**Table-top teaching humanoid: product brief**

**Who and why**
- Our research group studies how children with autism learn with a robot. We need a small humanoid with a screen for a face and a lesson screen on its chest.
- We assemble and repair it ourselves with hand tools.

**What it does**
- Stands on a classroom table; it need not walk.
- Turns its head 80° each way and nods 25° each way.
- Raises each arm 130° forward and 80° sideways, and bends each elbow 80°. An arm reaches horizontal within 2 s.
- Carries up to 0.1 kg at each hand.
- Shows a face at least 130 mm wide and touch lessons at least 170 mm wide. It also speaks.

**Limits**
- At most 900 mm high, 450 mm wide and 300 mm deep, arms hanging.
- At most 9 kg, so that one adult can carry it.
- Indoor use, 15 to 30 °C.

**Children will handle it**
- It survives a 100 N downward pull on a hand, 100 N on top of the head, and being lifted by the head.
- Standing free, it takes a 15 N press anywhere on the chest screen without tipping. It can be fixed to the table for rougher groups.
- Moving gaps stay 12 mm open (the finger gap of EN 71-1), or close on a finger with at most 25 N.
- An emergency stop ends all driven motion and cannot tip it. It moves again only after the teacher confirms.

**Must fit**
- Our mini PC: 130 x 130 x 50 mm, M4 threads on a 75 mm square, 19 V, 45 W, most plugs on one narrow side.
- Our outside 19 V, 150 W adapter with a 5.5 mm plug. No mains in the body.
- A teacher's monitor and keyboard.

**Volume, cost and maker**
- Seven a year. A middle-priced product: cost matters, but less than safety.
- The maker is a small prototype firm with machining, sheet-metal, printing and electronics benches, and the usual suppliers of castings, mouldings, cut parts and plating.

**Design reasoning**

## What a child does to it

The hard load is a child, not the lesson. With the arm brought forward and then swung out sideways, the roll axis stands upright. A downward pull then cannot turn the shoulder, and the joint must bear it. At the middle of the palm, 254 mm from the shoulder, 100 N gives 100 × 0.254 = 25 N m.

The pieces add up to about 7.8 kg, against a first budget of 6.8 kg. Lifting by the head is therefore a 76 N load.

## The main choices

| Question | Taken | Alternative | Why it loses |
|---|---|---|---|
| What resists a pull? | Small servos that give way, then hard stops | Servos that hold 100 N | 25 N m is nine times the 2.7 N m stall torque of a hobby-size servo, and would endanger fingers |
| What carries the limb? | Separate bearings; only at the elbow does the servo's shaft take a share | The servo's own shaft | 25 N m on a 5.9 mm spline is 25,400 / 20.2 = 1,260 MPa |
| Where does the computer go? | A box behind the legs | Upright in the trunk | Its 45 W of heat and its plugs would join the boards and the moving arm leads there |
| What keeps it upright? | Long heels and toe ballast | A centred base plate, 300 mm deep | About 3 N more at the screen's top, for another large piece |
| Which chest screen? | 8.9 inch, 192 mm wide | 7 inch, as for the face | 154 mm is under the 170 mm asked |

## Standing up to a press on the screen

The chest screen's top is 537 mm above the table. To resist 15 N there, the heel must end 15 × 537 / 76 = 106 mm behind the centre of mass. The sole pad ends 127 mm behind the leg.

About 0.5 kg of steel in each toe brings the centre of mass an estimated 7 mm forward of the legs. The robot then bears 76 × 134 / 537 = 19 N, or about 18 N with both arms swung back. Two M5 threads in each ballast plate take screws from under the table.

The legs do not bend. Thigh, knee, shin and foot are stacked on lips and pegs, and an M6 rod pulls each stack to the pelvis. Cooling by 15 K shortens 274 mm of PETG by about 0.2 mm more than the steel, enough to slacken a plain nut. Four disc springs in series give 690 N, and an estimated 450 N after creep and cooling.

## Joints that spare the servos

**Shoulder pitch and neck yaw** each turn on an aluminium hub in two 6805 bearings, 16 mm apart between centres.
- At the shoulder, the palm is 292 mm from the outer bearing. The pull gives 29 N m and 1.9 kN on that bearing, which bears 2.6 kN.
- The journal is 24.98 mm outside and 20 mm inside: 29,200 / 901 = 32 MPa.
- The bore carries the limb's leads.

**Shoulder roll and nod** use a gimbal around the servo, with a bearing on each side.
- 25 N m over 52.5 mm puts 480 N across each bearing, and the pull itself puts 100 N along the axis. The smaller rating is 730 N.
- At the roll's stop, two teeth share the load at a mean radius of 20.5 mm: 620 N each, or 19 MPa. The bearings must balance the teeth and share the pull, up to 620 + 50 = 670 N each, so the margin under 730 N is thin there. Print scatter can load one tooth more and overload its bearing: equal sharing must be proved, or a larger bearing drawn, before release.

**The elbow** has the horn on one side and a 624 bearing on the other. A pull along its axis, 100 × 145 / 49.5, puts about 290 N across that bearing and across the servo's shaft, which must be tested. A pull on the straight arm presses its stop with 100 × 145 / 33 = 440 N. A keel on the arm's solid frame backs that stop.

Fully bent, the forearm's rim meets the upper arm an estimated 18.5 mm from the axis. There 100 N at the hand gives 100 × 145 / 18.5 = 780 N. About 470 N of it falls on the 624 bearing and the outer strap, and the rest on the servo's shaft; bearing and shaft must be tested at this load. A 624's static rating is only about 290 to 490 N, by maker, so a larger bearing must be drawn first.
- The outer strap is 8 mm thick: 470 × 11.5 / 224 + 470 / 168 = 27 MPa, and 29 MPa in its disc. A strap of 5.5 mm would see 50 MPa, about all that PETG bears.
- The pin sees 470 × 3.4 / 6.1 = 260 MPa at its step, so its bar is ordered cold drawn, with a yield of at least 350 MPa.

**The wrist** is set by hand and held by friction. Another pair of motors would add nothing the brief asks for.

Torque needed, with 0.1 kg at the hand and estimated link masses:
- Shoulder: 0.26 for the upper arm, 0.24 for the forearm and 0.25 for the load make 0.75 N m. Rated 0.9, stall 2.7.
- Elbow: 0.24 N m. Rated 0.45, stall 1.3.
- Nod: 0.86 kg at 50 mm is 0.42 N m. Rated 0.45. That is 7% spare on an estimate, so the head's mass and balance point must be measured.
- Yaw: friction and inertia only, so the smaller servo serves.

## Fingers, stop button and power

The nod's axis lies 24 mm forward and the nape slopes, so the bowed head keeps 12 mm above the deck. Behind each elbow a round drum keeps the two rims apart. The armpit and the crook of the elbow must close. There the controller allows 0.3 N m beyond the limb's weight, an estimated 12 and 19 N on a finger.

The stop button sits on the computer's box, 96 mm behind the legs. It is struck downward inside the heels, so the blow cannot tip the robot. It cuts the servos' supply, while the computer runs on. A self-holding relay stays out until the teacher confirms.

Eight stalled servos take 4 × 2.2 + 4 × 1.4 = 14.4 A from a 15 A converter. That is 89 W, or about 99 W with losses. The computer's 45 W brings it to 144 of 150 W.

## Leads through a turning neck

A straight screen lead would twist within the short hub. Instead, the head's leads wind 2.3 turns round it, about 320 mm long. Yaw winds and unwinds this coil, so the leads bend slightly. Arm leads pass through the shoulder hubs and have slack loops in the trunk.

## Making seven sets

There are 37 different printed pieces. Moulding tools for each would serve only seven robots a year, so printing wins.

| Pieces | Material | Process | What it asks of the shape |
|---|---|---|---|
| Shells of head, trunk, limbs and computer box; hands | PETG | Filament printing | 3 mm shell walls, a face to print on, brass inserts |
| Neck post, yokes, gimbals, arm frames, housings, bearing spacers, board tray | PETG | Filament printing | Seats of hub and gimbal bearings printed upright |
| Hubs, trunnions, idler pins | Aluminium 6061-T6 | Turned, milled and drilled | A hub's journal and horn recess in one chucking |
| Elbow pins | Stainless steel 303, cold drawn | Turned | One step |
| Ballast | Mild steel S235, 8 mm | Laser cut, drilled, tapped, zinc plated | A flat outline |
| Sole pads | EPDM, 2 mm | Cut from sheet | A flat outline |
| Servo board | FR4 | Board house | 84 x 80 mm |

No bearing fit relies on a printed diameter. Outer rings are bonded in seats 0.2 mm a side too large, and turned journals slide into the inner rings by hand. Servos, bearings, displays, converter, amplifier and loudspeakers are bought.

## Building and repairing it

1. Stack the legs under the pelvis, tighten the rods, then fit ballast and soles.
2. Add the computer's box, then the trunk front with its screen, and the board tray.
3. Fit the shoulder drives and the deck with its neck. Tighten each hub's servo only after its horn is bolted on, so that the hub centres it.
4. Fit the head, then the arms on their pins.
5. Close the trunk's back and the box.

Six screws free the trunk's back, and four the box's lid.

## Check against the brief

| Target | Verdict |
|---|---|
| 900 x 450 x 300 mm | Met: 793 x 412 x 248 mm |
| 9 kg | To be tested: about 7.8 kg estimated |
| Picture widths | Met: face 154 mm, chest 192 mm |
| Movement | Met: yaw ±90°, nod ±30°, arm 150° forward and 90° out, elbow 90° |
| Arm horizontal in 2 s, 0.1 kg carried | To be tested: 1.5 s at 60°/s, plus ramps |
| 100 N on hand or head; lift by head | Missed standing free: about 45 N on a hand tips it. Strength to be tested: turned parts have margin, prints, the roll's bearings and the elbow's bearing and servo need proof, the elbow's bearing once enlarged |
| 15 N on chest screen | To be tested: 18 N estimated |
| Fixing to the table | Met: two M5 threads in each foot; their screws aren't in the parts list yet |
| Finger gaps and force | To be tested with a 12 mm rod and a force gauge |
| Stop and restart | To be tested |
| Computer, monitor, 150 W supply | Fit met as drawn: 130 x 130 x 50 mm, M4 on a 75 mm square, no mains inside. The buyer must confirm three HDMI and six USB sockets; supply to be tested: 144 W estimated with every servo stalled |
| 15 to 30 °C | To be tested: creep in the legs, and at 30 °C the prints round computer, converter and servos |
| Hand-tool repair | Missed for bonded bearings, which are changed with their prints, so the maker must supply these as spares with the bearings in place; covers, servos and boards unscrew |
| Speech | Met: two loudspeakers |
| Middle price | Not costed: prints, turned parts and bought units need quotes |

One danger I do not accept, so the robot goes out only with its table screws:
- A shove still tips it: 14 N on the face is enough. A pull of about 45 N on a hand held out sideways also does it, so every group needs the table screws; moving the robot then takes longer. Four M5 x 50 screws with washers and a drilling template must be added to the parts list, for table tops 20 to 30 mm thick, which must be drilled. Under 100 N on a hand, the two screws in the far foot hold (100 − 45) × 253 / 260 = 54 N. The buyer has yet to say whether tables may be drilled; if not, a wider, heavier base must be drawn.


Trade-offs still open, as the buyer hasn't agreed to them:
- There are no brakes, so the arms sink at a stop. If a sinking arm presses a finger with over 25 N, brakes must be added.
- The fixed hands cannot grip, so what they carry is tied on.
- Under 100 N, the trunk's side lets the hand give an estimated 12 mm, and the face display uses 1.7 of its 1.9 mm of clearance. That needs a measured print, or a wider gap.
- Software must keep a raised forearm away from the bowed head; it isn't in the model yet.

design.py (build123d, millimetres) builds the pieces and their assembly, and ends with product, the parts list, where each made piece names the folder of its shop programs. Its other words: bodies: what moves as one, the first standing still; joins: how the copies of a body hold; joints: a tree, each at 0 in the pose drawn; flexible: thin and springy; stops: copies that meet at the end of a range; cables: drawn only; order: each copy with the way it comes from, and how far; show: about six seconds of the product at work; yearly: how many are made in a year; spec: the ratings, loads, sizes and flows of such a product; drives: what moves each axis; tools: tool points with their payload. Part 1 of 3:

FILE: design.py
"""Robot of Hope: a printed table-top teaching humanoid with a face screen and a chest screen.

The robot faces -y, so its left side is +x. Left pieces are drawn, right ones are their mirror images.
"""
import math
from collections import defaultdict
from functools import cache
from typing import NamedTuple

from build123d import *


# ---------------------------------------------------------------- skeleton
WAIST_Z = 384                    # origin of the trunk's pieces, above the floor
SHOULDER = (160, 0, 563)         # where the pitch and roll axes cross
ELBOW = (0, -12, -109)           # from the shoulder
WRIST = (12.5, 7, -105)          # from the elbow
NECK_Z = 665                     # origin of the head's pieces, on the yaw's axis and level with the nod's
NOD_Y = -24                      # the nod's axis lies this far forward, so that the bowed chin stays 12 above the deck
KNEE = (81, 0, 243)              # origin of the leg's pieces
SPLAY = 5                        # degrees by which each leg leans out
FOOT_X = 99
YAW_RANGE, NOD_RANGE = (-90, 90), (-30, 30)                             # degrees
PITCH_RANGE, ROLL_RANGE, ELBOW_RANGE = (-30, 150), (0, 90), (0, 90)     # degrees
OVERRUN, ROLL_OVERRUN, NOD_OVERRUN = 5, 3, 2   # degrees from the end of a hub's range, the roll's and the nod's to its hard stop

WALL = 3                         # of all shells
FIT = 0.25                       # a side, between printed pieces
BOND = 0.2                       # a side, round a bearing or pin that is set in a print with epoxy: the glue line takes up the printer's scatter
SEAM = (1, 0.7)                  # width and depth of the groove that marks the seams of arms and forearms
PLUG_TIGHT = 0.04                # of a plug in its socket

# ---------------------------------------------------------------- head, from the neck's axes
HEAD_HALF = [(78, -25, 14), (94, -15, 16), (102, 8, 60), (102, 76, 90), (93, 114, 14), (81, 126, 14)]   # x, z, corner radius
HEAD_WIDTH, HEAD_LOW, HEAD_HIGH = 102, -25, 126
HEAD_ROWS = [(-55, 8, 13, 15), (-49, 3, 5, 5), (-44, 1.5, 0, 2.5), (-38, 0, 0, 0), (32, 0, 0, 0), (48, 6, 6, 6), (55, 18, 18, 18)]   # y; drawn in at the sides, below and above
NAPE, NAPE_SLOPE = (-4, HEAD_LOW), NOD_RANGE[1] + NOD_OVERRUN   # y, z from which the underside rises, and degrees: at the nod's stop it lies level, 12 above the deck
FACE_Y, HEAD_BACK_Y = HEAD_ROWS[0][0], HEAD_ROWS[-1][0]
FACE_Z, FACE_WINDOW = 54.5, (157, 90)
RIDGE = [(61, 124.5), (63, 128), (76, 128), (86, 122), (80, 120)]   # two ribs over the crown
RIDGE_Y = (-44, 32)
EAR_AT, EAR_D, EAR_TOP_D, EAR_OUT = (0, 51), 54, 38, 111
PLUG_COVER = [(70, 7), (103, 7), (110, 12, 3), (111, 109, 3), (82, 126.5), (70, 124)]   # over the face display's plugs
PLUG_COVER_Y = -20
CHIN_STRIPS = [([(17, 0), (21, -7), (88, -7), (88, 0)], 2.5), ([(22, -7), (27, -15), (88, -15), (88, -7)], 4.5)]   # outline, how proud

# ---------------------------------------------------------------- trunk, from the waist
FLANK, CHEST_Y, BACK_Y = 124, -76, 62
CHEST_FLAT, CHEST_SWEEP = 84, 20           # the chest is flat this far out, then sweeps back by this much
CHEST_Z, DECK_Z, TRUNK_TOP = 173, 207, 234
DECK_Y, TOP_Y = (-59, 56), (-39, 42)       # where the slopes cross the deck's seam and reach the top
DECK_LAND = 1.2                            # the deck stands back this far at its seam
WING_X, WING_SWEEP = (85, 68, 92), 3       # the slopes' outer facets: x of their crease at the chest, the deck's seam and the top; how far back they end
COLLAR = [(224, 102, 47), (237, 92, 43)]   # z and half axes
WELL, WELL_Z = (78, 39), 222               # half axes and floor of the neck's well
SEAT_D, SEAT_OUT = 112, 135                # the discs behind the shoulders
CRADLE_Y = -90
CRADLE = [(-FLANK, 2, 6), (FLANK, 2, 6), (FLANK, 156, 3), (75, 156), (75, 151), (112, 151), (112, 19), (-86, 19), (-86, 103), (-FLANK, 103, 3)]
CRADLE_RELIEF = ((111, 117), (41, 116))    # x, z: beside the chest screen's buttons
BROW = ((-92, 74), (154, 159), 2)          # the ledge over the chest screen: x, z, how proud
CHEST_SCREEN, CHEST_GLASS = (10.5, 85), (203, 136, 8)   # centre; the module of an 8.9 inch 16:10 panel
CHEST_LIT = (192, 108)                     # a 16:9 lesson on its active area of 192 x 120
PELVIS_HALF, PELVIS_Y, CROTCH_Z = 116, (-45, 50), -31
BRIEF = [(26, CROTCH_Z - 1), (70, -17, 60), (108, -11), (108, 0)]
CROTCH_NOTCH = (12, 2, 12)                 # half width, height, depth
BOX_HALF, BOX_Y, BOX_LOW = 105, (50, 118), -187   # the computer's box

# ---------------------------------------------------------------- arm; rows are z, x from, x to, y from, y to, corner radius
CAP_ROWS = [(-15, -50, 24, -44, 44, 20), (-5, -50, 23, -44, 44, 20), (5, -50, 21, -44, 44, 20), (15, -50, 18, -42, 42, 20), (24, -50, 13, -38, 38, 20),
            (32, -50, 6, -32, 32, 19), (38, -50, -2, -25, 25, 17), (43, -50, -11, -16, 16, 13), (46, -50, -20, -7, 7, 6)]
SHIELD_ROWS = [(-52, -50, 2, -31, 31, 1.5), (-26, -50, 26, -40, 40, 14), (0, -50, 21, -43, 43, 19)]
SHIELD = [(-24, 0), (-24, -42), (-2, -52, 6), (30, -20), (30, 0)]
CAP_SEAM_Z, CAP_SEAM_TILT = -7, 10
SHOULDER_IN = -24                          # the shoulder's face towards the trunk
ARM_R, ARM_HALF = 23, 28
ARM_ROWS = [(0, -ARM_R, ARM_R, -ARM_HALF, ARM_HALF, 9), (-26, -23, 28, -28, 28, 11), (-61, -23, 37, -28, 28, 12), (-90, -22, 37, -28, 28, 12), (-126, -22, 37, -28, 28, 12)]
ARM_BEAD = [(16, -41), (41, -62), (41, -65), (36, -65), (13, -45)]
FOREARM_ROWS = [(-18.5, -22, 37, -16, 38, 14), (-35, -22, 38, -16, 38, 15), (-58, -18, 38, -16, 35, 17), (-89, -12, 35, -14, 30, 18), (WRIST[2], -10, 35, -14, 28, 18)]
DISC_D, DISC_IN, DISC_OUT = 32, (-28.5, -22.5), (37.5, 46)   # the elbow's discs
PALM, PALM_T, GRIP = (46, 42, 15), 15, (0, -14.5, 17)   # the arch between thumb and fingers: x, z, width
FINGERS = [(-15, 68), (-5, 72), (5, 72), (15, 68)]   # y and length
THUMB_LENGTH = 52

# ---------------------------------------------------------------- leg, from the knee and along the leg
HIP_Z, KNEE_TOP, KNEE_LOW, ANKLE_Z = 122, 35, -36, -140
THIGH_ROWS = [(KNEE_TOP, -47, 47, -42, 42, 10), (HIP_Z, -45, 45, -42, 44, 10)]
KNEE_ROWS = [(KNEE_LOW, -50, 50, -42, 42, 12), THIGH_ROWS[0]]
KNEE_ROLL_R, KNEE_ROLL_Y, KNEE_ROLL_HALF = 45, -14, 44
KNEE_CHEEK = [(45, KNEE_LOW), (55, KNEE_LOW), (53, 18), (45, KNEE_TOP - 1)]
KNEE_DISC_D, KNEE_DISC_Z, KNEE_DISC_OUT = 36, 8, 56
SHIN_ROWS = [(-180, -56, 56, -56, 50, 16), (-130, -54, 54, -52, 48, 16), (-80, -52, 52, -46, 45, 14), KNEE_ROWS[0]]
BULGE_ROWS = [(-180, -74, 74, -38, 38, 18), (-168, -78, 78, -40, 40, 20), (-148, -77, 77, -40, 40, 20), (-128, -75, 75, -37, 37, 20), (-108, -69, 69, -30, 30, 18), (-95, -59, 59, -22, 22, 14), (-87, -46, 46, -14, 14, 10)]
ARCH = [(-52, -181), (-50, -161, 8), (0, -137, 85), (50, -161, 8), (52, -181)]
SHIN_GUARD_HALF, SHIN_GUARD_Z, SHIN_GUARD_RISE = 27, (-95, -50), 6
SHIN_GUARD_Y = (-50.5, -44.2)              # its face, below and above
TOE_SEAM = (-77, 40, 1.6, 0.8)             # y, half length, width, depth
TOE_Y, HEEL_Y, SOLE_HALF = -120, 128, 63   # the heel is as long as the printer's bed allows
HEEL_TAPER, HEEL_HALF = 73, 40             # y from which the heel narrows; its half width at the end
PAD_T, SOLE_TOP = 2, 12
SHOE = [(-115, SOLE_TOP), (-113, 24, 16), (-88, 43, 50), (-55, 52, 60), (65, 52, 40), (HEEL_Y - 4, 28, 14), (HEEL_Y - 4, SOLE_TOP)]   # y, z
INSTEP, INSTEP_HALF = [(-74, -206), (-52, -165, 50), (-42, ANKLE_Z, 4), (38, ANKLE_Z, 4), (48, -206)], 45   # y, z along the leg

# ---------------------------------------------------------------- fastenings
X, Y, Z = Vector(1, 0, 0), Vector(0, 1, 0), Vector(0, 0, 1)
SIDES = (1, -1)
CLEARANCE, COUNTERBORE = {3: 3.4, 4: 4.5}, {3: 6.5, 4: 8}
COARSE = {3: 3.6, 4: 4.8}                                    # ISO 273 coarse, where the screws that join two prints stand far apart
TAPPING, PILOT_D, BOSS_D = (2.9, 9.5), 2.3, 10
SUNK_HEAD = 6.72                                             # ISO 10642 M3, 90 degrees


def ring_of(pcd, count, z=0):
    """Places on a circle about z, half a step off the x axis."""
    return [(pcd / 2 * math.cos(a), pcd / 2 * math.sin(a), z) for a in (2 * math.pi * (k + 0.5) / count for k in range(count))]


class Screws(NamedTuple):
    """A set of screws: where their heads sit, the way they point, what they clamp, the length of their inserts, their size."""
    seats: list
    way: Vector
    grip: float = 6
    insert: float = 6
    size: int = 3

    @property
    def ends(self):
        return [Vector(at) + self.way * self.grip for at in self.seats]

    def moved(self, place):
        turn = Location((0, 0, 0), tuple(place.orientation))
        return self._replace(seats=[(place * Pos(at)).position for at in self.seats], way=(turn * Pos(self.way)).position)


# ---------------------------------------------------------------- standard servo: z is its shaft, z = 0 the underside of its flange
SERVO_X, SERVO_HALF, SERVO_Z = (-10, 30), 10, (-27.5, 10)
SERVO_FLANGE, SERVO_FLANGE_T, SERVO_HOLE_D = (-17, 37), 2.5, 4.2
SERVO_HOLES = [(x, y) for x in (-14, 34) for y in (-5, 5)]   # the standard 48 x 10 pattern
SERVO_TORQUE, SERVO_AMPS = {"Strong": (0.9, 2.7), "Light": (0.45, 1.3)}, {"Strong": 2.2, "Light": 1.4}   # N m rated and stalled; A stalled
SERVO_FUSE = {"Strong": 2, "Light": 1.5}                     # A that each lead's resettable fuse holds; rated torque takes 0.83 and 0.58
SERVO_VOLTS, RAIL_VOLTS = 6, 6.2                             # a fuse takes up to 0.16 V at stall
SERVO_ORDER = [("left elbow", "Light"), ("left roll", "Strong"), ("left pitch", "Strong"), ("neck yaw", "Light"),
               ("neck pitch", "Light"), ("right pitch", "Strong"), ("right roll", "Strong"), ("right elbow", "Light")]   # on the servo board
SERVO_LEAD_Z = -23
HORN_D, HORN_T, HORN_Z, HORN_PCD = 20, 3, 17.5, 14           # 25-tooth disc horn
HORN_RECESS, HORN_SEAT = (6, 1.5), 1                         # in the horn's middle; it lies this deep in a hub or a cheek
HORN_HOLES = ring_of(HORN_PCD, 4, HORN_Z)                    # M3; their screws get thread lock
POCKET_FIT, POCKET_WALL = 0.2, 2.1                           # round a servo in its cradle
SERVO_SCREWS = Screws([(x, y, SERVO_FLANGE_T) for x, y in SERVO_HOLES], -Z, SERVO_FLANGE_T)
HUNG_SERVO_SCREWS = Screws([(x, y, 0) for x, y in SERVO_HOLES], Z, SERVO_FLANGE_T)
IDLER, IDLER_Z = (4, 13, 5), -36                             # bearing 624 under the elbow's servo
JOURNAL_D = 3.97                                             # of the elbow's pin; it slides into the idler by hand
ELBOW_PIN_D, ELBOW_PIN, PIN_CHAMFER = 5, (11.6, 6.4), 0.4     # its shank; lengths of shank and journal


def horn_screws(grip):
    """Four screws into a horn, through so much of what it drives."""
    return Screws([(x, y, z + grip) for x, y, z in HORN_HOLES], -Z, grip)


# ---------------------------------------------------------------- gimbal of shoulder roll and nod: z is its axis, x runs along its servo, and the pins' flags point along y
# A bearing on each side carries the link between two cheeks. The horn floats on its spline, so the servo only turns the link.
# 100 N at an outstretched hand puts 480 N on each bearing (6704 bears 730 N, 6800 840 N) and 26 MPa on the idler pin; at the roll's stop, 620 N and 19 MPa on each tooth.
TRUNNION_BEARING, PIN_BEARING = (20, 27, 4), (10, 19, 5)     # bearings 6704 and 6800
EYE_R, EYE_Z, EYE_LIP = 17.5, (21.5, 28.5), 1.5              # the two eyes; the shoulder under a bearing's outer ring
GIMBAL_X, GIMBAL_HALF = (-12, 40), 14.5
GIMBAL_SERVO = Pos(0, 0, 6.5)
GIMBAL_SCREWS = SERVO_SCREWS._replace(seats=SERVO_SCREWS.seats[2:]).moved(GIMBAL_SERVO)   # at the servo's far end; tightened while a trunnion centres the horn
CHEEK_IN, CHEEK_OUT, CHEEK_R = 29, 35, 16.5
TOOTH_R, LUG_R, RIM_R = 23, (18, 23.75), 27                  # of the hard stops: a tooth on each eye meets a lug on each cheek, and a rim backs the lug
LUG_IN = EYE_Z[0] + 2 * FIT
ROLL_LUG, ROLL_TOOTH_WIDTH = (115, 152), 45                  # degrees from the gimbal's x
ROLL_TOOTH = tuple(ROLL_LUG[1] + ROLL_RANGE[1] + ROLL_OVERRUN + a for a in (0, ROLL_TOOTH_WIDTH))
NOD_TOOTH_HALF, NOD_RIM_HALF = 20, 75                        # degrees to each side of the gimbal's y


class FlagPin(NamedTuple):
    """A stepped axle whose flag is screwed to a cheek; its origin is under the flag. The nose is (x, half width, radius), and the screws stand at the reach."""
    bearing: tuple
    shank: float
    length: float
    nose: tuple
    reach: float
    side: int

    @property
    def place(self):
        return Plane((0, 0, self.side * CHEEK_OUT), x_dir=Y, z_dir=self.side * Z).location

    @property
    def screws(self):
        return Screws([(self.reach, s * FLAG_PITCH / 2, FLAG_T) for s in SIDES], -Z, FLAG_T, 5)

    def flag(self, out=0):
        x, half, r = self.nose
        corners = [(x - out, half + out, r + out), (self.reach + FLAG_RIM + out, FLAG_PITCH / 2 + FLAG_RIM + out, FLAG_RIM + out)]
        return [*((x, -y, r) for x, y, r in corners), *reversed(corners)]


FLAG_T, FLAG_PITCH, FLAG_RIM = 3, 9, 4.2                     # two countersunk screws, and the metal round their middles
PIN_SLIP, PIN_PLAY, PILOT_SLIP = 0.02, 0.2, 0.05             # of a journal in its bearing; from the shank to the inner ring; of a pilot at a horn
PIN_SHANK = CHEEK_OUT - EYE_Z[1] - PIN_PLAY
TRUNNION = FlagPin(TRUNNION_BEARING, 22, CHEEK_OUT - GIMBAL_SERVO.position.Z - HORN_Z, (-12.5, 13.5, 11), 16.5, 1)
IDLER_PIN = FlagPin(PIN_BEARING, 12, CHEEK_OUT - EYE_Z[1] + PIN_BEARING[2], (-6.5, 5.5, 5.5), 13, -1)
TRUNNION_SCREWS, TRUNNION_COUNTERBORE = Screws(ring_of(HORN_PCD, 4), -Z, TRUNNION.length), 6

# ---------------------------------------------------------------- hub drive of shoulder pitch and neck yaw: z = 0 is the outer face of its outer bearing
# Two bearings carry an aluminium hub, a collar and a circlip keep it there, and the servo only turns it: its horn is bolted into the hub's end and floats on the spline.
# 100 N at an outstretched hand is 29 N m here: 1.9 kN on each bearing (it bears 2.6 kN), 32 MPa on the journal, and 200 N on an insert of the flange.
HUB_BEARING, SPACER_H = (25, 37, 7), 9                       # bearing 6805; the ring between the two outer rings
HUB_STACK = 2 * HUB_BEARING[2] + SPACER_H
HUB_JOURNAL, HUB_NOSE = HUB_BEARING[0] - PIN_SLIP, 24.6      # it slides into both bearings by hand, so no press bears on their balls; the nose leads it in
HUB_BORE, HUB_COLLAR, HUB_Z = 20, 28, (-47.5, 5)             # from its end to the face of its flange
HUB_FLANGE, HUB_PILOT, HUB_END_HOLE = (46, 3), (23, 2), 7    # diameter and thickness of each; the hole in its end
HUB_SCREWS = Screws(ring_of(37, 8, HUB_Z[1] - HUB_FLANGE[1]), Z, HUB_FLANGE[1], 5)   # countersunk
CLIP_GROOVE, CLIP_T, CLIP_PLAY = (23.9, 1.3), 1.2, 0.3       # DIN 471, 25 x 1.2; the hub's end play
CLIP_Z = -HUB_STACK - CLIP_PLAY - CLIP_T
HUB_WINDOW_X, HUB_WINDOW_Z, JOURNAL_END = 4.5, (-43.5, -27.5), -27   # leads and a slim plug leave by this window; the journal ends 2.5 past the groove
SHOULDER_WINDOW, NECK_WINDOW = 135, 180                      # the way it looks, in degrees
HUB_SERVO = Pos(0, 0, HUB_Z[0] + HORN_SEAT - HORN_Z)
HUB_HORN_SCREWS = horn_screws(HUB_WINDOW_Z[0] - HUB_Z[0] - HORN_SEAT).moved(HUB_SERVO)
HOUSING_X, HOUSING_HALF, HOUSING_Z = (-26, 38), 26, (-13, -4.5)
HOUSING_SPIGOT, HOUSING_BARREL, HOUSING_LIP = 43, 46, 34.5   # the lip clears the circlip's lugs
SEAT_LIP = 33                                                # shoulder seat and deck keep the outer bearing in
HOUSING_SCREWS = Screws([(x, y, 1.5) for x in (-20, 20) for y in (-20, 20)], -Z)
DECK_SCREWS = Screws([(-21, y, 1.5) for y in (-34, 34)], -Z)
FLANGE_D, SEAT_RECESS_Z = 90, 4.5
SHOULDER_LUG, NECK_LUG = ((35.5, 42.5), 10, 4), ((32, 37), 12, 3)   # of the hard stops: radii, half angle, height
SHOULDER_LUG_AT = sum(PITCH_RANGE) / 2                       # degrees
COIL_R, COIL_ROOM, COIL_FLOOR = (17.5, 26), SERVO_X[1] + FIT, -40.5   # the head's leads coil round the neck's hub: first and last radius; radius and floor of their room

# ---------------------------------------------------------------- where the links and drives lie
LEG = Pos(KNEE) * Rot(0, -SPLAY, 0)
TRUNK = Pos(0, 0, WAIST_Z)
PITCH_DRIVE = Plane((FLANK + 1.5, 0, SHOULDER[2] - WAIST_Z), x_dir=-Z, z_dir=X).location   # in the trunk
YAW_DRIVE = Plane((0, 0, WELL_Z - 1.5), x_dir=Y, z_dir=Z).location                         # in the trunk
ROLL = Plane((0, 0, 0), x_dir=-Z, z_dir=Y).location                                        # the gimbal in the upper arm
NOD = Plane((0, NOD_Y, 0), x_dir=Z, z_dir=-X).location                                     # the gimbal in the head
ELBOW_SERVO = Plane((DISC_IN[1] - HORN_SEAT + HORN_Z, *ELBOW[1:]), x_dir=Z, z_dir=-X).location   # in the upper arm
ELBOW_SCREWS = horn_screws(DISC_IN[1] - DISC_IN[0] - HORN_SEAT)                            # countersunk, so that their cones drive without play
ELBOW_PIN_X = ELBOW_SERVO.position.X - IDLER_Z + 0.9                                       # in the forearm
NECK_HUB, SHOULDER_HUB = Pos(0, 0, -NECK_Z) * TRUNK * YAW_DRIVE, Pos(-Vector(SHOULDER)) * TRUNK * PITCH_DRIVE
FORK_IN, FORK_HALF = 27, 11
FORK_LEG = [(-FORK_HALF, -50), (FORK_HALF, -50), (FORK_HALF, -26), (2, 6), (-20, 6), (-20, -19), (-14, -30, 20)]   # y, z: it leans forward to the nod's axis
NECK_COLUMN, NECK_COLUMN_TOP, NECK_CHANNEL = (21, 13), -29, (3, 10)
TURNTABLE, TURNTABLE_GAP = (74, 6.5), 0.75                                                 # it covers the yaw's stop and fills the well under the fork
FACE_LEAD_X, FACE_LEAD_Z = (44, 40), (-43.5, -40)                                          # video, USB: where they rise beside the fork, and cross behind it
FACE_LEAD_SLOT, FACE_LEAD_GROOVE = (4, 10.5), (6.5, 11)                                    # y in the column; y and height in the cheek

# ---------------------------------------------------------------- inside the head
HEAD_SPLIT_Y, HEAD_SPLIT_STEP = 28, (8, 2)                   # the seam steps forward under this y, z, and leaves the display a way in
HEAD_OPENING, HEAD_OPENING_R = ((-50, 50), (-44, 38)), 8     # its rim stays 12 from the neck from stop to stop
FACE_LIT, FACE_GLASS, FACE_BOARD = (154, 86), (165, 100, 7), (165, 107, 1.6)
FACE_BOARD_AT = (0, FACE_Y + WALL + FACE_GLASS[2], FACE_Z - 3)
FACE_SCREWS = Screws([(x, FACE_BOARD_AT[1] + FACE_BOARD[2], FACE_BOARD_AT[2] + z) for x in (-78.5, 78.5) for z in (-57.5, 57.5)], -Y, FACE_BOARD[2], 4)
GLASS_GAP = 0.6                                                                # no print bears on a screen
FACE_SOCKETS = [Plane((FACE_BOARD[0] / 2, -39, z), x_dir=Z, z_dir=X).location for z in (76, 56)]   # video, USB
HEAD_SCREWS = Screws([(s * x, HEAD_SPLIT_Y + 6, z) for s in SIDES for x, z in ((89, 15), (62, 115))], -Y)
BRACKET_SCREWS = Screws([(x, 51, z) for x in (-18, 18) for z in (38, 64)], -Y)
BRACKET_PEGS = [(0, BRACKET_SCREWS.ends[0].Y, z) for z in (38, 64)]
BRACKET_ARM, BRACKET_HALF = [(-12, 22), (44, 31), (44, 58), (-12, 48), (-34, 38), (-12, 38)], 8    # y, z
BRACKET_PLATE_HALF = EYE_Z[0] + 2
HEAD_BEAM_X = (BRACKET_PLATE_HALF + 1, BRACKET_PLATE_HALF + 1 + WALL)                              # a deep rib on each side of that plate carries the head's back from nape to crown
HEAD_BEAM = [(HEAD_OPENING[1][1] + 1, HEAD_LOW), (HEAD_OPENING[1][1] + 1, 10), (HEAD_SPLIT_Y + 1, 30), (HEAD_SPLIT_Y + 1, HEAD_HIGH),
             (HEAD_BACK_Y, HEAD_HIGH), (HEAD_BACK_Y, HEAD_LOW)]                                    # y, z: it stays behind the opening and the seam

# ---------------------------------------------------------------- inside the trunk
TRUNK_SPLIT_Y, FLOOR_OPENING = 45, ((-44, 44), (5, 45))
BACK_SCREWS = Screws([(x, TRUNK_SPLIT_Y + 6, z) for x in (-112, 112) for z in (14, 112)], -Y)
FLANK_RIB = [(FLANK - 1, 35), (FLANK - 22, 125), (FLANK - 22, 165), (FLANK - 11, 193), (FLANK - 1, 193)]   # x, z: it spreads a shoulder drive's tilt over the flank
FLANK_RIB_Y = (HOUSING_HALF + 1, HOUSING_HALF + 5)           # one on each side of the drive
BACK_TOP_SCREWS = Screws([(x, TRUNK_SPLIT_Y + 6, 192) for x in (-70, 70)], -Y)
WAIST_SCREWS = Screws([(x, y, 6) for x in (-98, 98) for y in (-28, 28)], -Z, size=4)
WAIST_PEGS = [(x, -30, 0) for x in (-58, 58)]
CRADLE_SCREWS = Screws([(-117, -60, 30), (-117, -60, 85), (117, -60, 30), (117, -60, 130)], -Y)
CHEST_SCREWS = Screws([(CHEST_SCREEN[0] + x, CHEST_Y + WALL, CHEST_SCREEN[1] + z) for x in (-55, 55) for z in (-45, 45)], -Y, WALL)
CHEST_DRIVER, PANE_ROOM = (90, 56, 14), 1.2
CHEST_SOCKETS = [Plane((x, -67, CHEST_SCREEN[1] - CHEST_DRIVER[1] / 2), x_dir=X, z_dir=-Z).location for x in (10, -12)]   # video, USB
TRAY_Y, TRAY_HALF, TRAY_Z, STANDOFF = -50, 90, (38, 134), 6
TRAY_SCREWS = Screws([(x, TRAY_Y + 6, z) for x in (-83, 83) for z in (45, 127)], -Y)
BOARD_T, BOARD_CORNER = 1.6, 2
BOARD, BOARD_HOLES = (84, 80), [(u, v) for u in (-37.5, 37.5) for v in (-35.5, 35.5)]
BOARD_HEADERS, BOARD_TERMINAL, BOARD_USB = [(-21 + 7.2 * k, 2) for k in range(8)], [(-35, 11.5), (-35, 6.42)], (44, -22)
CONVERTER, CONVERTER_HOLES = (60, 53), [(u, v) for u in (-26, 26) for v in (-22.5, 22.5)]
CONVERTER_IN, CONVERTER_OUT, TERMINAL_H = [(-3, -21), (3, -21)], [(-3, 21), (3, 21)], 12           # plus, minus
AMPLIFIER, AMPLIFIER_HOLES, AMPLIFIER_OUT = (44, 22), [(-18, 0), (18, 0)], [(-6, 6), (6, 6)]
ON_TRAY = {name: Plane((x, TRAY_Y + WALL + STANDOFF, z), x_dir=-X, z_dir=Y).location
           for name, x, z in (("board", -36, 86), ("converter", 44, 72), ("amplifier", 34, 118))}
SPEAKER, SPEAKER_EAR_T = (54, 31, 16), 2.5
SPEAKERS = [Plane((x, BACK_Y - WALL, 75), x_dir=X, z_dir=-Y).location for x in (62, -62)]
SPEAKER_SCREWS = Screws([(u, 0, 7 + SPEAKER_EAR_T) for u in (-32, 32)], -Z, SPEAKER_EAR_T)
BACK_VENTS = [(x, z) for x in (-62, 62) for z in (20, 27, 34, 146, 153, 160)]

# ---------------------------------------------------------------- the computer's box
PC, PC_AT = (130, 50, 130), (0, BOX_Y[0] + 6, -116)
PC_SCREWS = Screws([(x, BOX_Y[0], PC_AT[2] + z) for x in (-37.5, 37.5) for z in (-37.5, 37.5)], Y, size=4)   # VESA 75
PC_SOCKETS = {name: (kind, Plane((11 * k - 33, PC_AT[1] + PC[1] / 2, PC_AT[2] + PC[2] / 2), x_dir=Y, z_dir=Z).location) for k, (name, kind) in enumerate(
    [("board", "USB"), ("chest touch", "USB"), ("chest video", "Video"), ("amplifier", "USB"), ("face touch", "USB"), ("face video", "Video"), ("power", "DC")])}
PLUG_NOSE, PLUG_BODY = {"Video": (14, 4.5, 7), "USB": (12, 4.5, 7), "DC": (5.5, 5.5, 7)}, {"Video": (16, 7), "USB": (15, 7.5), "DC": (9, 9)}   # slim HDMI A, USB A, 5.5 barrel
PLUG_LENGTH, ANGLED_PLUG_LENGTH = 17, 11
CABLE_PORT = ((-44, 44), (-15, -WALL))                       # from the box into the pelvis
MONITOR_PORT, PORT_WINDOW = (81, -92), (28, 46)              # y, z of the sockets for the outside monitor and keyboard; their window
BAY_X, BAY_HALF = -PC[0] / 2 - 0.5 - WALL, 36                # there the wall steps in to the computer, in a bay that is open to the side and the back
THIGH_BOSS_Z = 60
BOX_SCREWS = Screws([(s * x, BOX_Y[0] + 6, z) for s in SIDES for x, z in (
    (76, -8), (KNEE[0] - THIGH_BOSS_Z * math.sin(math.radians(SPLAY)), KNEE[2] - WAIST_Z + THIGH_BOSS_Z * math.cos(math.radians(SPLAY))))], -Y)
LID_SCREWS = Screws([(x, BOX_Y[1] - 3, z) for x in (8.5 - BOX_HALF, BOX_HALF - 8.5) for z in (BOX_LOW + 8.5, -8.5)], -Y)
LOUVRES = [-171, -161, -151]
PANEL_Y = 96
INLET, FUSE, SWITCH = (Plane((BOX_HALF, PANEL_Y, z), x_dir=Z, z_dir=X).location for z in (-158, -122, -44))
STOP, STOP_D, STOP_DEPTH = Pos(58, PANEL_Y, 0), 16, 28       # on top of the box: it is struck downward, over a heel
PANEL_THREAD, SWITCH_BODY = 12, (19, 12.7)                   # M12 x 1 of the inlet and the fuse holder

# ---------------------------------------------------------------- inside the arm and the leg
ARM_SPLIT_X, FOREARM_SPLIT_X = -1, 2.5
SPINE_HALF, SPINE_GUSSET = 8, 16
ARM_SCREWS = Screws([(-12, -10, -47), (-12, 2, -60)], X, 19)   # through the frame
ARM_LOW_SCREWS = Screws([(ARM_SPLIT_X - 6, 12, -116)], X)
ARM_LEAD_Y, ARM_LEAD_SLOT = -4, 4.8                          # too narrow for a finger
ARM_EYELET = (31, -107)                                      # the small hole above the elbow's gap
ELBOW_GAP, ELBOW_GAP_TILT = [(-40, -97), (-1, -127), (-1, -150), (-40, -150)], 7   # y, z; the cut is lower on the outer side
# Behind the elbow the upper arm ends in a drum about the axis, and the forearm's rim runs round it: the two rims never come nearer than 12. Its flat front is the stop.
DRUM_R, DRUM_X, DRUM_CORNER, DRUM_FRONT = 35.5, (-17.5, 32.5), 9, -11.5   # from the elbow
DRUM_MOUTH = (13, -17.75)                                    # y, z from the elbow: before and above this it is open for the servo
# A keel runs down the back of the servo's cradle and stands behind that flat, so that the frame takes the stop's force and not the cover.
KEEL = [(SERVO_FLANGE[1] + 6, 0), (SERVO_FLANGE[1] + 6, 22), (-7, 17), (-26, 17), (-31.5, 3), (-30.5, DRUM_FRONT + WALL + FIT), (SERVO_X[0], DRUM_FRONT + WALL + FIT)]   # z, y from the elbow
ELBOW_RELIEF = [(-40, -10), (11, -10), (17, 0), (60, 0), (60, -60), (-40, -60)]   # y, z from the elbow
FOREARM_RIM = [(8, FOREARM_ROWS[0][0] - 1), (16, -12), (60, -12), (60, FOREARM_ROWS[0][0] - 1)]   # y, z: it rises at the back
FOREARM_STRAP = (-8, 13)                                     # y: from the shell up to each disc
STRAP_ROOT = 2.5                                             # horn and pin bend the straps, so each is this much thicker on the inside, up to behind its disc
STRAP_T = {-1: 3, 1: 5.5}                                    # the inner and the outer strap outside that: at the bent stop, 100 N at the hand puts 470 N on the outer one, and 27 MPa
FOREARM_SHELF_Z = -DRUM_R - 1                                # under the drum a shelf ties the front wall, which meets the stop, to the straps
FOREARM_PEG, FOREARM_PEGS = (8, 2), [(FOREARM_SPLIT_X, WRIST[1] + y, WRIST[2] + 7.5) for y in (-11, 11)]   # diameter, length: they take the shear between the halves
FOREARM_SCREWS = Screws([(FOREARM_SPLIT_X - 6, y, z) for y, z in ((20, -41), (4, -50), (10, -78))], X)
CAP_SCREWS = Screws([(-19, CHEEK_IN + 3.5, 22.5), (-18, CHEEK_OUT + 3.5, 14)], -Y, 3.5)
CHEEK = [(SHOULDER_IN - 1, -17), (15.5, -17), (15.5, 17.25, 15), (SHOULDER_IN - 1, 17.25)]               # x, z
BRIDGE = [(SHOULDER_IN - 1, 10), (-10, 10), (-10, 24.5), (-15, 27), (SHOULDER_IN - 1, 27)]               # x, z: it ties the cheeks together over the arm
CAP_ROOM = [(-30, -30), (-30, 27.25), (-15, 27.25), (-10, 24.75), (2, 24.75), (9, 27), (9, 50), (30, 50), (30, -30)]   # x, z: clear of the arm at the roll's stop
WRIST_SPIGOT, WRIST_GAP, WRIST_FLOOR, WRIST_NUT_Z = (14, 7), 0.4, 15, 11
WRIST_LUG, WRIST_RANGE = ((11.5, 16.5), 30, 3), 45           # radii, half angle, height; degrees each way
NYLON_T, WAVE_GAP, HAND_FLOOR = 0.8, 0.6, 4
LIP, RIB, SLEEVE_D = (2, 5), 2.4, 12
ROD_D, ROD_Z, ROD_PLATE = 6, (-160, 140), 6
# Four disc springs in series give 690 N over 1.4 mm. Creep, bedding and 15 K of cooling take 0.55 mm, and leave 450 N.
DISC_SPRING, DISC_SPRINGS = (6.2, 18, 0.95), 4               # bore, outside, fitted height; count
ROD_WASHER, SOCKET_D = (6.4, 18, 1.6), 20                    # ISO 7093; the hole through which a socket reaches the upper nut
ANKLE_PEGS = [(x, 0, ANKLE_Z) for x in (-26, 26)]
# With the ballast in the toes and the long heels, the robot bears 21 N on the middle of its chest screen, and rights itself from 20 degrees backward and 17 forward.
BALLAST_END, BALLAST_T, BALLAST_Z, BALLAST_INSET = -26, 8, 9, 10   # y at which it ends, thickness, underside, from the sole's edge
ANCHOR, ANCHORS = (5, 0.8), [(0, y, 0) for y in (-90, -40)]  # M5 in the ballast, for screws from under a table where children push at the robot
SOLE_SEAT_Z = 6
TOE_SCREWS = Screws([(s * x, y, SOLE_SEAT_Z) for s in SIDES for x, y in ((26, -92), (42, -36))], Z, BALLAST_Z + BALLAST_T - SOLE_SEAT_Z)   # through the ballast
HEEL_SCREWS = Screws([(s * 30, 98, SOLE_SEAT_Z) for s in SIDES], Z, SOLE_TOP - SOLE_SEAT_Z)
SOLE_RIBS = (-92, -64, -36, 10, 54, 98)                      # y

# ================================================================ modelling helpers
ADD, CUT, KEEP = Mode.ADD, Mode.SUBTRACT, Mode.INTERSECT
ON_END = (Align.CENTER, Align.CENTER, Align.MIN)
FAR = 400                        # beyond any piece
ALL = (-FAR, FAR)


def outline(points):
    """A closed wire through corners (u, v) or (u, v, radius)."""
    corners, spots = [Vector(p[0], p[1]) for p in points], []
    for k, p in enumerate(points):
        here = corners[k]
        a, b = (corners[k - 1] - here).normalized(), (corners[(k + 1) % len(points)] - here).normalized()
        r, half = (p[2] if len(p) > 2 else 0), math.acos(max(-1, a.dot(b))) / 2
        run = r / math.tan(half)
        spots.append((here + a * run, here + (a + b).normalized() * (r / math.sin(half) - r), here + b * run) if r else (here,))
    edges = []
    for spot, after in zip(spots, spots[1:] + spots[:1]):
        if len(spot) > 1:
            edges.append(Edge.make_three_point_arc(*spot))
        edges.append(Edge.make_line(spot[-1], after[0]))
    return Wire(edges)


def oblong(us, vs, r=0):
    return [(us[0], vs[0], r), (us[1], vs[0], r), (us[1], vs[1], r), (us[0], vs[1], r)]


def span(half, middle=0):
    return middle - half, middle + half


def both(half):
    """A whole outline from its half on +u."""
    return [*half, *((-p[0], *p[1:]) for p in reversed(half))]


def slab(axis, points, ends):
    """An outline drawn out along an axis; its corners are (y, z) along x, (x, z) along y, (x, y) along z."""
    plane, way = {"x": (Plane.YZ, X), "y": (Plane.XZ, Y), "z": (Plane.XY, Z)}[axis]
    return Solid.extrude(Pos(way * ends[0]) * (plane * Face(outline(points))), way * (ends[1] - ends[0]))


def sector(radii, degrees, zs):
    """A part of a ring about z."""
    return Rot(0, 0, degrees[0]) * Solid.revolve(Plane.XZ * Face(outline(oblong(radii, zs))), degrees[1] - degrees[0], Axis.Z)


def prism(axis, points, ends, mode=ADD):
    add(slab(axis, points, ends), mode=mode)


def block(xs, ys, zs, mode=ADD, r=0):
    prism("z", oblong(sorted(xs), sorted(ys), r), zs, mode)


def pegs(d, places, way, length, mode=ADD):
    """Round bosses or holes that start at the places and run along the way."""
    with Locations(*(Plane(at, z_dir=way) for at in places)):
        Cylinder(d / 2, length, align=ON_END, mode=mode)


def bore(d, at, way, depth, lead_in=0.5):
    """A seat with a chamfer at its mouth."""
    pegs(d, [at], way, depth, CUT)
    with Locations(Plane(at, z_dir=way)):
        Cone(d / 2 + lead_in, d / 2, lead_in, align=ON_END, mode=CUT)


def spigot(d, at, way, length, lead_in=0.5):
    """A round peg with a chamfer at its tip."""
    pegs(d, [at], way, length - lead_in)
    with Locations(Plane(Vector(at) + way * (length - lead_in), z_dir=way)):
        Cone(d / 2, d / 2 - lead_in, lead_in, align=ON_END)


def bosses(d, places, way, within):
    """Bosses that run from the places to the wall of a body."""
    for at in places:
        add(Solid.make_cylinder(d / 2, FAR, Plane(at, z_dir=way)) & within)


def slots(places, way, along, length, width, depth):
    """Vent slots."""
    slot = Solid.extrude(Face(outline(oblong(span(length / 2), span(width / 2), 0.4 * width))), Z * depth)
    add([Plane(at, x_dir=along, z_dir=way) * slot for at in places], mode=CUT)


def screw_holes(screws, sunk=0, fit=CLEARANCE):
    pegs(fit[screws.size], screws.seats, screws.way, screws.grip + 0.5, CUT)
    if sunk:
        pegs(COUNTERBORE[screws.size], screws.seats, -screws.way, sunk, CUT)


def countersinks(screws):
    screw_holes(screws)
    with Locations(*(Plane(at, z_dir=screws.way) for at in screws.seats)):
        Cone(SUNK_HEAD / 2, screws.size / 2, (SUNK_HEAD - screws.size) / 2, align=ON_END, mode=CUT)


def insert_holes(screws):
    pegs(screws.size + 1, screws.ends, screws.way, screws.insert + 1.5, CUT)


def pilot_holes(screws):
    pegs(PILOT_D, screws.ends, screws.way, TAPPING[1] - screws.grip + 1.5, CUT)


def skin(rows, wall=0, past=(0, 0), ruled=False):
    """A loft along z through rounded oblongs; with a wall, the room inside it. Its first and last rows move out by past."""
    out = math.copysign(1, rows[-1][0] - rows[0][0])
    shifts = [-out * past[0], *[0] * (len(rows) - 2), out * past[1]]
    return Solid.make_loft([Pos(0, 0, z + dz) * outline(oblong((x0 + wall, x1 - wall), (y0 + wall, y1 - wall), max(r - wall, 1)))
                            for (z, x0, x1, y0, y1, r), dz in zip(rows, shifts)], ruled)


def mirrored(piece):
    """The right side's piece from the left one."""
    with BuildPart() as p:
        add(piece)
        mirror(about=Plane.YZ, mode=Mode.REPLACE)
    return p.part


def lengthwise(piece):
    """A long piece, turned to lie along x like the printer's bed."""
    with BuildPart() as p:
        add(piece, rotation=(0, 0, 90))
    return p.part


# ================================================================ outer bodies; with a wall, the room inside
@cache
def head_body(wall=0):
    wires = []
    for k, (y, side, low, high) in enumerate(HEAD_ROWS):
        ease = wall * (0.4 if k in (0, len(HEAD_ROWS) - 1) else 1.05)
        z0, z1 = HEAD_LOW + low + ease, HEAD_HIGH - high - ease
        sx, sz = 1 - (side + ease) / HEAD_WIDTH, (z1 - z0) / (HEAD_HIGH - HEAD_LOW)
        shift = -math.copysign(wall, y) * (1 if ease < wall else 0.3)
        wires.append(Pos(0, y + shift, 0) * (Plane.XZ * outline(both([(x * sx, z0 + (z - HEAD_LOW) * sz, r * sz) for x, z, r in HEAD_HALF]))))
    return Solid.make_loft(wires, ruled=True) - Pos(0, *NAPE) * Rot(NAPE_SLOPE, 0, 0) * slab("z", oblong(ALL, ALL), (-FAR, wall))


def head_side(rise=0):
    """The head's outline from the side."""
    return [(y, HEAD_LOW + low) for y, _, low, _ in HEAD_ROWS] + [(y, HEAD_HIGH - high + rise) for y, _, _, high in reversed(HEAD_ROWS)]


@cache
def head_skin():
    with BuildPart() as p:
        add(head_body())
        for s in SIDES:
            add(slab("y", [(s * x, z) for x, z in RIDGE], RIDGE_Y) & slab("x", head_side(2), ALL))
            with Locations(Plane((s * (HEAD_WIDTH - 2), *EAR_AT), z_dir=s * X)):
                Cone(EAR_D / 2, EAR_TOP_D / 2, EAR_OUT - HEAD_WIDTH + 2, align=ON_END)
        add(slab("y", PLUG_COVER, (FACE_Y, PLUG_COVER_Y)) & slab("x", head_side(0.5), ALL))
        for points, proud in CHIN_STRIPS:
            top = points[0][1]
            side = [(FACE_Y - proud, top - 20), (FACE_Y - proud, top - 2.5), (FACE_Y - proud + 2.5, top), (FACE_Y + 7, top), (FACE_Y + 7, top - 20)]
            add(slab("y", points, (-FAR, 0)) & slab("x", side, ALL))
    return p.part


@cache
def trunk_body(wall=0):
    """Plan and side outline, one cut by the other."""
    w, front, back = FLANK - wall, CHEST_Y + wall, BACK_Y - wall
    plan = both([(CHEST_FLAT + 14 - wall / 4, front, 60 - wall), (w, front + CHEST_SWEEP - wall / 2, 6), (w, back, 17 - wall)])
    side = [(front - 9, wall), (front - 9, CHEST_Z - 17 - wall), (DECK_Y[0] + 1.2 * wall, DECK_Z), (TOP_Y[0] + wall / 2, TRUNK_TOP - wall, 14),
            (TOP_Y[1] - wall / 2, TRUNK_TOP - wall, 14), (DECK_Y[1] - 1.1 * wall, DECK_Z), (back + 4, CHEST_Z - 10), (back + 4, wall)]
    with BuildPart() as p:
        prism("z", plan, ALL)
        prism("x", side, ALL, KEEP)
        for s in SIDES:
            low, middle, top = (Vector(s * x, y, z) for x, y, z in zip(WING_X, (CHEST_Y, DECK_Y[0], TOP_Y[0]), (CHEST_Z, DECK_Z, TRUNK_TOP)))
            along = Vector(s * FLANK, DECK_Y[0] + WING_SWEEP, DECK_Z) - middle
            for crease in (middle - low, top - middle):
                add(Plane(middle, z_dir=along.cross(crease) * s) * slab("z", oblong(ALL, ALL), (-wall, FAR)), mode=CUT)
    return p.part


def above_cap_seam():
    return Pos(0, 0, CAP_SEAM_Z) * Rot(0, -CAP_SEAM_TILT, 0) * slab("z", oblong(span(99), span(99)), (0, 99))


@cache
def cap_body():
    with BuildPart() as p:
        add(skin(CAP_ROWS))
        add(above_cap_seam(), mode=KEEP)
        block((-FAR, SHOULDER_IN), ALL, ALL, CUT)
    return p.part


@cache
def shield_body():
    with BuildPart() as p:
        add(skin(SHIELD_ROWS, ruled=True))
        prism("y", SHIELD, ALL, KEEP)
        add(above_cap_seam(), mode=CUT)
    return p.part


@cache
def arm_body(wall=0):
    """A loft that ends above in a barrel about the roll axis."""
    r, half = ARM_R - wall, ARM_HALF - wall
    corner = ARM_ROWS[0][5] - wall
    with BuildPart() as p:
        add(skin(ARM_ROWS, wall, past=(0, -wall)))
        add(Solid.revolve(Face(outline([(0, -half), (r, -half, corner), (r, half, corner), (0, half)])), 180, Axis((0, 0, 0), -Y)))
    return p.part


@cache
def drum_body(wall=0):
    """The drum behind the elbow, with cut corners at its flat front."""
    r, corner, front = DRUM_R - wall, DRUM_CORNER - wall, DRUM_FRONT + wall
    x0, x1 = DRUM_X[0] + wall, DRUM_X[1] - wall
    roll = Solid.revolve(Face(outline([(x0, 0), (x1, 0), (x1, r, corner), (x0, r, corner)])), 360, Axis.X)
    plan = [(x0 - 1, FAR), (x0 - 1, front + corner), (x0 - 1 + corner, front), (x1 + 1 - corner, front), (x1 + 1, front + corner), (x1 + 1, FAR)]
    return Pos(ELBOW) * (roll & slab("z", plan, (-FAR, WALL + wall)))


def digit(x, y, thick, deep, length, curl):
    """A finger that hangs from the palm; its tip curls towards -x by curl."""
    rows = [(0.04, 0, 0.95), (0.25, 0, 0.95), (0.5, 1, 0.97), (0.72, 1, 1), (0.88, -curl / 3, 0.92), (0.96, -curl * 0.8, 0.65), (1, -curl, 0.25)]   # along, aside, size
    return skin([(-t * length, *span(k * thick / 2, x + dx), *span(k * deep / 2, y), 0.4 * k * min(thick, deep)) for t, dx, k in rows])


@cache
def shin_body():
    with BuildPart() as p:
        add(skin(SHIN_ROWS))
        add(skin(BULGE_ROWS))
        h, (z, top), (low_y, top_y) = SHIN_GUARD_HALF, SHIN_GUARD_Z, SHIN_GUARD_Y
        arc = lambda dz: [(-h, z + dz), (0, z + dz + SHIN_GUARD_RISE * 1.6, 55), (h, z + dz)]
        guard = [*arc(0), (h + 3, top), (-h - 3, top)]
        add(slab("y", guard, (-FAR, 0)) & slab("x", [(top_y, top + 1), (low_y, z - 1), (low_y + 5, z - 1), (top_y + 3, top + 1)], ALL))
        prism("y", [*arc(0.5), *reversed(arc(-2))], (-FAR, -46.2), CUT)
    return p.part


def sole_plan(inset=0):
    """The foot's outline on the floor, with cut corners."""
    w = SOLE_HALF - inset
    return both([(38 - inset / 2, TOE_Y + inset, 12), (w, TOE_Y + 38 + inset / 3, 16), (w, HEEL_TAPER - inset / 5, 30), (HEEL_HALF - 2 * inset / 3, HEEL_Y - inset, 12)])


def foot_on_leg():
    return Pos(-FOOT_X, 0, 0) * LEG


@cache
def foot_body(wall=0):
    top, w = max(p[1] for p in SHOE) - wall, SOLE_HALF - 4 - wall
    side = [(y - math.copysign(wall, y) * (1 if z < 40 else 0.3), z - wall * (1 if z > 40 else 0.4), *r) for y, z, *r in SHOE]
    instep = [(y - math.copysign(wall * 1.1, y), min(z, ANKLE_Z - 2 * wall), *r) for y, z, *r in INSTEP]
    with BuildPart() as p:
        prism("z", sole_plan(4 + wall), ALL)
        prism("x", side, ALL, KEEP)
        prism("y", both([(w + 1, 0), (w + 1, top - 14, 14), (w - 11, top + 1)]), ALL, KEEP)
        add(foot_on_leg() * (slab("x", instep, span(INSTEP_HALF - wall)) & slab("y", oblong(span(INSTEP_HALF - wall + 0.5), (-FAR, ANKLE_Z + 1), 8), ALL)))
    return p.part


def on_board(holes):
    return Screws([(u, v, BOARD_T) for u, v in holes], -Z, BOARD_T, 4)

# ================================================================ features that several pieces share
@cache
def servo_cradle():
    """A pocket that centres a servo over the idler's seat, with a post at each end for its flange and the keel for the elbow's stop; the lead leaves by a notch on +y."""
    xs, half, floor = (SERVO_X[0] - POCKET_FIT, SERVO_X[1] + POCKET_FIT), SERVO_HALF + POCKET_FIT, SERVO_Z[0] - 1
    with BuildPart() as p:
        block(SERVO_FLANGE, span(SERVO_HALF), (IDLER_Z, floor), r=4)
        block(SERVO_FLANGE, span(half + POCKET_WALL), (floor - 2.5, 0), r=4)
        block((xs[0] + 6, xs[1] - 6), (0, FAR), (floor, 1), CUT)
        prism("z", KEEL, (SERVO_LEAD_Z + 5, 0))
        block(xs, span(half), (floor, 1), CUT)
        add(skin([(z, xs[0] - k, xs[1] + k, -half - k, half + k, 1) for z, k in ((-1, -0.4), (0.2, 0.8))], ruled=True), mode=CUT)   # lead-in
        prism("y", [(SERVO_FLANGE[0] - 1, IDLER_Z + 7), (SERVO_FLANGE[0] - 1, IDLER_Z - 1), (SERVO_X[0], IDLER_Z - 1)], ALL, CUT)
        block((-FAR, 0), (-2, FAR), (floor, SERVO_LEAD_Z + 5), CUT)
        block((xs[0] - 2, 0), span(2), (SERVO_LEAD_Z, 1), CUT)   # the lead slides down here
        bore(IDLER[1] + 2 * BOND, (0, 0, IDLER_Z), Z, IDLER[2])
        pegs(IDLER[1] - 3, [(0, 0, IDLER_Z)], Z, 9, CUT)
        pilot_holes(SERVO_SCREWS)
    return p.part


@cache
def gimbal(tooth):
    """Two walls and an end round a servo, and an eye on each side with a bearing's seat and a stop tooth. The servo slides in along x, its horn in a track."""
    half, seat = SERVO_HALF + POCKET_FIT, GIMBAL_SERVO.position.Z
    with BuildPart() as p:
        block(GIMBAL_X, span(GIMBAL_HALF), span(EYE_Z[0]), r=2)
        add(sector((half + 1, EYE_R), span(38, sum(tooth) / 2), span(EYE_Z[0])))   # a rib ties the two teeth to the wall
        block((-FAR, SERVO_X[1] + POCKET_FIT), span(half), ALL, CUT)
        block((0, SERVO_FLANGE[1] + 2 * POCKET_FIT), span(half), (seat, FAR), CUT, r=2)
        prism("z", [(GIMBAL_X[0] - 1, -half - 1.5), (GIMBAL_X[0] + 2, -half), (GIMBAL_X[0] + 2, half), (GIMBAL_X[0] - 1, half + 1.5)], ALL, CUT)   # lead-in
        prism("y", [(SERVO_X[1], seat - 1), (SERVO_X[1] + 1, seat), (SERVO_X[1], seat)], span(half), CUT)   # the flange slides up this onto its seat
        block((-FAR, -4), (0, FAR), (-14, 0), CUT)   # for the servo's lead
        pilot_holes(GIMBAL_SCREWS)
        for pin in (TRUNNION, IDLER_PIN):
            (_, d, width), way = pin.bearing, pin.side * Z
            pegs(2 * EYE_R, [way * EYE_Z[0]], way, EYE_Z[1] - EYE_Z[0])
            add(sector((EYE_R - 1, TOOTH_R), tooth, sorted(pin.side * z for z in EYE_Z)))
            bore(d + 2 * BOND, way * EYE_Z[1], -way, width, 0.3)
            pegs(d - 2 * EYE_LIP, [way * EYE_Z[0]], way, EYE_Z[1] - EYE_Z[0], CUT)
        block((-FAR, 0), span(half), (0, EYE_Z[1] - TRUNNION_BEARING[2]), CUT)
    return p.part


def pin_holes(place):
    """In a gimbal's two cheeks: a hole for each pin's shank, and those for its flag's inserts."""
    for pin in (TRUNNION, IDLER_PIN):
        screws = pin.screws.moved(place * pin.place)
        bore(pin.shank + 2 * BOND, (place * pin.place).position, screws.way, CHEEK_OUT - CHEEK_IN, 0.3)
        insert_holes(screws)


def hub_seat(place, depth):
    """Where a hub's flange is screwed on: the recess for its pilot, the way for the leads, and the holes for inserts."""
    screws, face = HUB_SCREWS.moved(place), (place * Pos(0, 0, HUB_Z[1])).position
    bore(HUB_PILOT[0] + 2 * BOND, face, screws.way, HUB_PILOT[1] + FIT)
    pegs(HUB_BORE + 2 * FIT, [face], screws.way, depth, CUT)
    insert_holes(screws)


def lip(row, way):
    """A lip on a leg section's end that enters the next one; a slot clears that one's rib."""
    z, x0, x1, y0, y1, r = row
    ring = lambda inset: oblong((x0 + inset, x1 - inset), (y0 + inset, y1 - inset), r - inset)
    root, tip = sorted((z, z - 4 * way)), sorted((z, z + LIP[1] * way))
    inner = slab("z", ring(WALL + 2 * FIT + LIP[0]), ALL)
    add(slab("z", ring(1.5), root) - inner)
    add(slab("z", ring(WALL + 2 * FIT), tip) - inner - slab("z", oblong(span(RIB / 2 + FIT), ALL), ALL))


def rod_guide(rows, zs):
    """A sleeve for the tie rod, on a rib from front to back."""
    add(slab("z", oblong(span(RIB / 2), ALL), zs) & skin(rows, WALL / 2))
    pegs(SLEEVE_D, [(0, 0, zs[0])], Z, zs[1] - zs[0])
    pegs(ROD_D + 0.6, [(0, 0, -FAR)], Z, 2 * FAR, CUT)


def pilot_bosses(screws, within, male):
    """Bosses on the seam of two half shells: a collar round one half's boss takes the other's."""
    way = screws.way
    if male:
        bosses(BOSS_D - 2, screws.ends, way, within)
        insert_holes(screws)
    else:
        bosses(BOSS_D + 2, [at + way * 2 for at in screws.ends], -way, within)
        pegs(BOSS_D - 2 + 2 * FIT, screws.ends, way, 3, CUT)
        screw_holes(screws, sunk=60)


# ================================================================ head and neck
def behind_head_seam():
    y, z = HEAD_SPLIT_STEP
    return slab("x", [(y, -FAR), (FAR, -FAR), (FAR, FAR), (HEAD_SPLIT_Y, FAR), (HEAD_SPLIT_Y, z), (y, z)], ALL)


def head_posts(points, half):
    """At each of the head's screws, a block that runs out to the roof or the side; its corners are (along y, outward)."""
    outs = [Z if at.Z > FACE_Z else X * math.copysign(1, at.X) for at in HEAD_SCREWS.ends]
    return [Plane(at, x_dir=Y, z_dir=Y.cross(out)) * slab("z", points, span(half)) & head_body(WALL / 2) for at, out in zip(HEAD_SCREWS.ends, outs)]


def make_head_front():
    with BuildPart() as p:
        add(head_skin())
        add(head_body(WALL), mode=CUT)
        block((FACE_BOARD[0] / 2, EAR_OUT - WALL - 1), (FACE_Y + WALL + 1, PLUG_COVER_Y - WALL), (FACE_Z - 14, FACE_Z + 36), CUT)
        add(behind_head_seam(), mode=CUT)
        prism("y", oblong(span(FACE_WINDOW[0] / 2), span(FACE_WINDOW[1] / 2, FACE_Z), 1), (-FAR, FACE_Y + WALL + 1), CUT)
        block(*HEAD_OPENING, (-FAR, 10), CUT, HEAD_OPENING_R)
        bosses(BOSS_D - 2, FACE_SCREWS.ends, -Y, head_body(WALL / 2))
        prism("y", oblong(span(FACE_GLASS[0] / 2 + GLASS_GAP), span(FACE_GLASS[1] / 2 + GLASS_GAP, FACE_BOARD_AT[2])), (FACE_Y + WALL - GLASS_GAP, FACE_BOARD_AT[1]), CUT)
        eye = HEAD_WIDTH - WALL - 4.5
        add(slab("z", oblong((eye, HEAD_WIDTH - 1), (-16, -6)), (60, 72)) - slab("z", oblong((eye + 2, eye + 4), (-13.5, -8.5)), ALL))   # for the tie of the face's leads
        for post in head_posts([(0, -5), (-12, -5), (-32, 15), (0, 15)], 5):
            add(post)
        insert_holes(FACE_SCREWS)
        insert_holes(HEAD_SCREWS)
    return p.part


def make_head_back():
    with BuildPart() as p:
        add(head_body())
        add(head_body(WALL), mode=CUT)
        add(behind_head_seam(), mode=KEEP)
        block(*HEAD_OPENING, (-FAR, 10), CUT, HEAD_OPENING_R)
        for s in SIDES:
            add(slab("y", [(s * x, z) for x, z in RIDGE], (HEAD_SPLIT_Y, RIDGE_Y[1])) & slab("x", head_side(2), ALL))
            x = HEAD_WIDTH - 1.05 * WALL - FIT
            block((s * (x - LIP[0]), s * x), (HEAD_SPLIT_Y - 4, HEAD_SPLIT_Y + 1), (25, 65))
            block((s * (x - LIP[0]), s * (x + 1.5)), (HEAD_SPLIT_Y, HEAD_SPLIT_Y + 6), (25, 65))
        bosses(BOSS_D, HEAD_SCREWS.ends, Y, head_body(WALL / 2))
        for web in head_posts([(0, 0), (30, 0), (30, 15), (0, 15)], 4):
            add(web)
        bosses(BOSS_D + 2, BRACKET_SCREWS.ends, Y, head_body(WALL / 2))
        bosses(BOSS_D, BRACKET_PEGS, Y, head_body(WALL / 2))
        for _, y, z in BRACKET_PEGS:
            add(slab("x", oblong((y, FAR), span(RIB / 2, z)), ALL) & head_body(WALL / 2))   # ribs
        for s in SIDES:
            add(slab("x", HEAD_BEAM, sorted(s * x for x in HEAD_BEAM_X)) & head_body(WALL / 2))
        for x, y, z in BRACKET_SCREWS.ends:
            block((x, math.copysign(HEAD_BEAM_X[0], x)), (y, HEAD_BACK_Y - WALL / 2), span(BOSS_D / 2 + 1, z))   # each boss runs into its rib
        pegs(5 + 2 * FIT, BRACKET_PEGS, Y, 4, CUT)
        screw_holes(HEAD_SCREWS, sunk=30, fit=COARSE)
        screw_holes(BRACKET_SCREWS, sunk=10)
        slots([(0, HEAD_BACK_Y + 1, z) for z in (82, 89, 96)], -Y, X, 80, 3, 5)   # vents
    return p.part


def make_head_bracket():
    back = BRACKET_SCREWS.ends[0].Y
    with BuildPart() as p:
        add(NOD * gimbal(span(NOD_TOOTH_HALF, 90)))
        prism("x", BRACKET_ARM, span(BRACKET_HALF))
        prism("y", oblong(span(BRACKET_PLATE_HALF), (31, 71), 3), (back - 9, back))
        insert_holes(BRACKET_SCREWS)
        for at in BRACKET_PEGS:
            spigot(5, at, Y, 3)
    return p.part
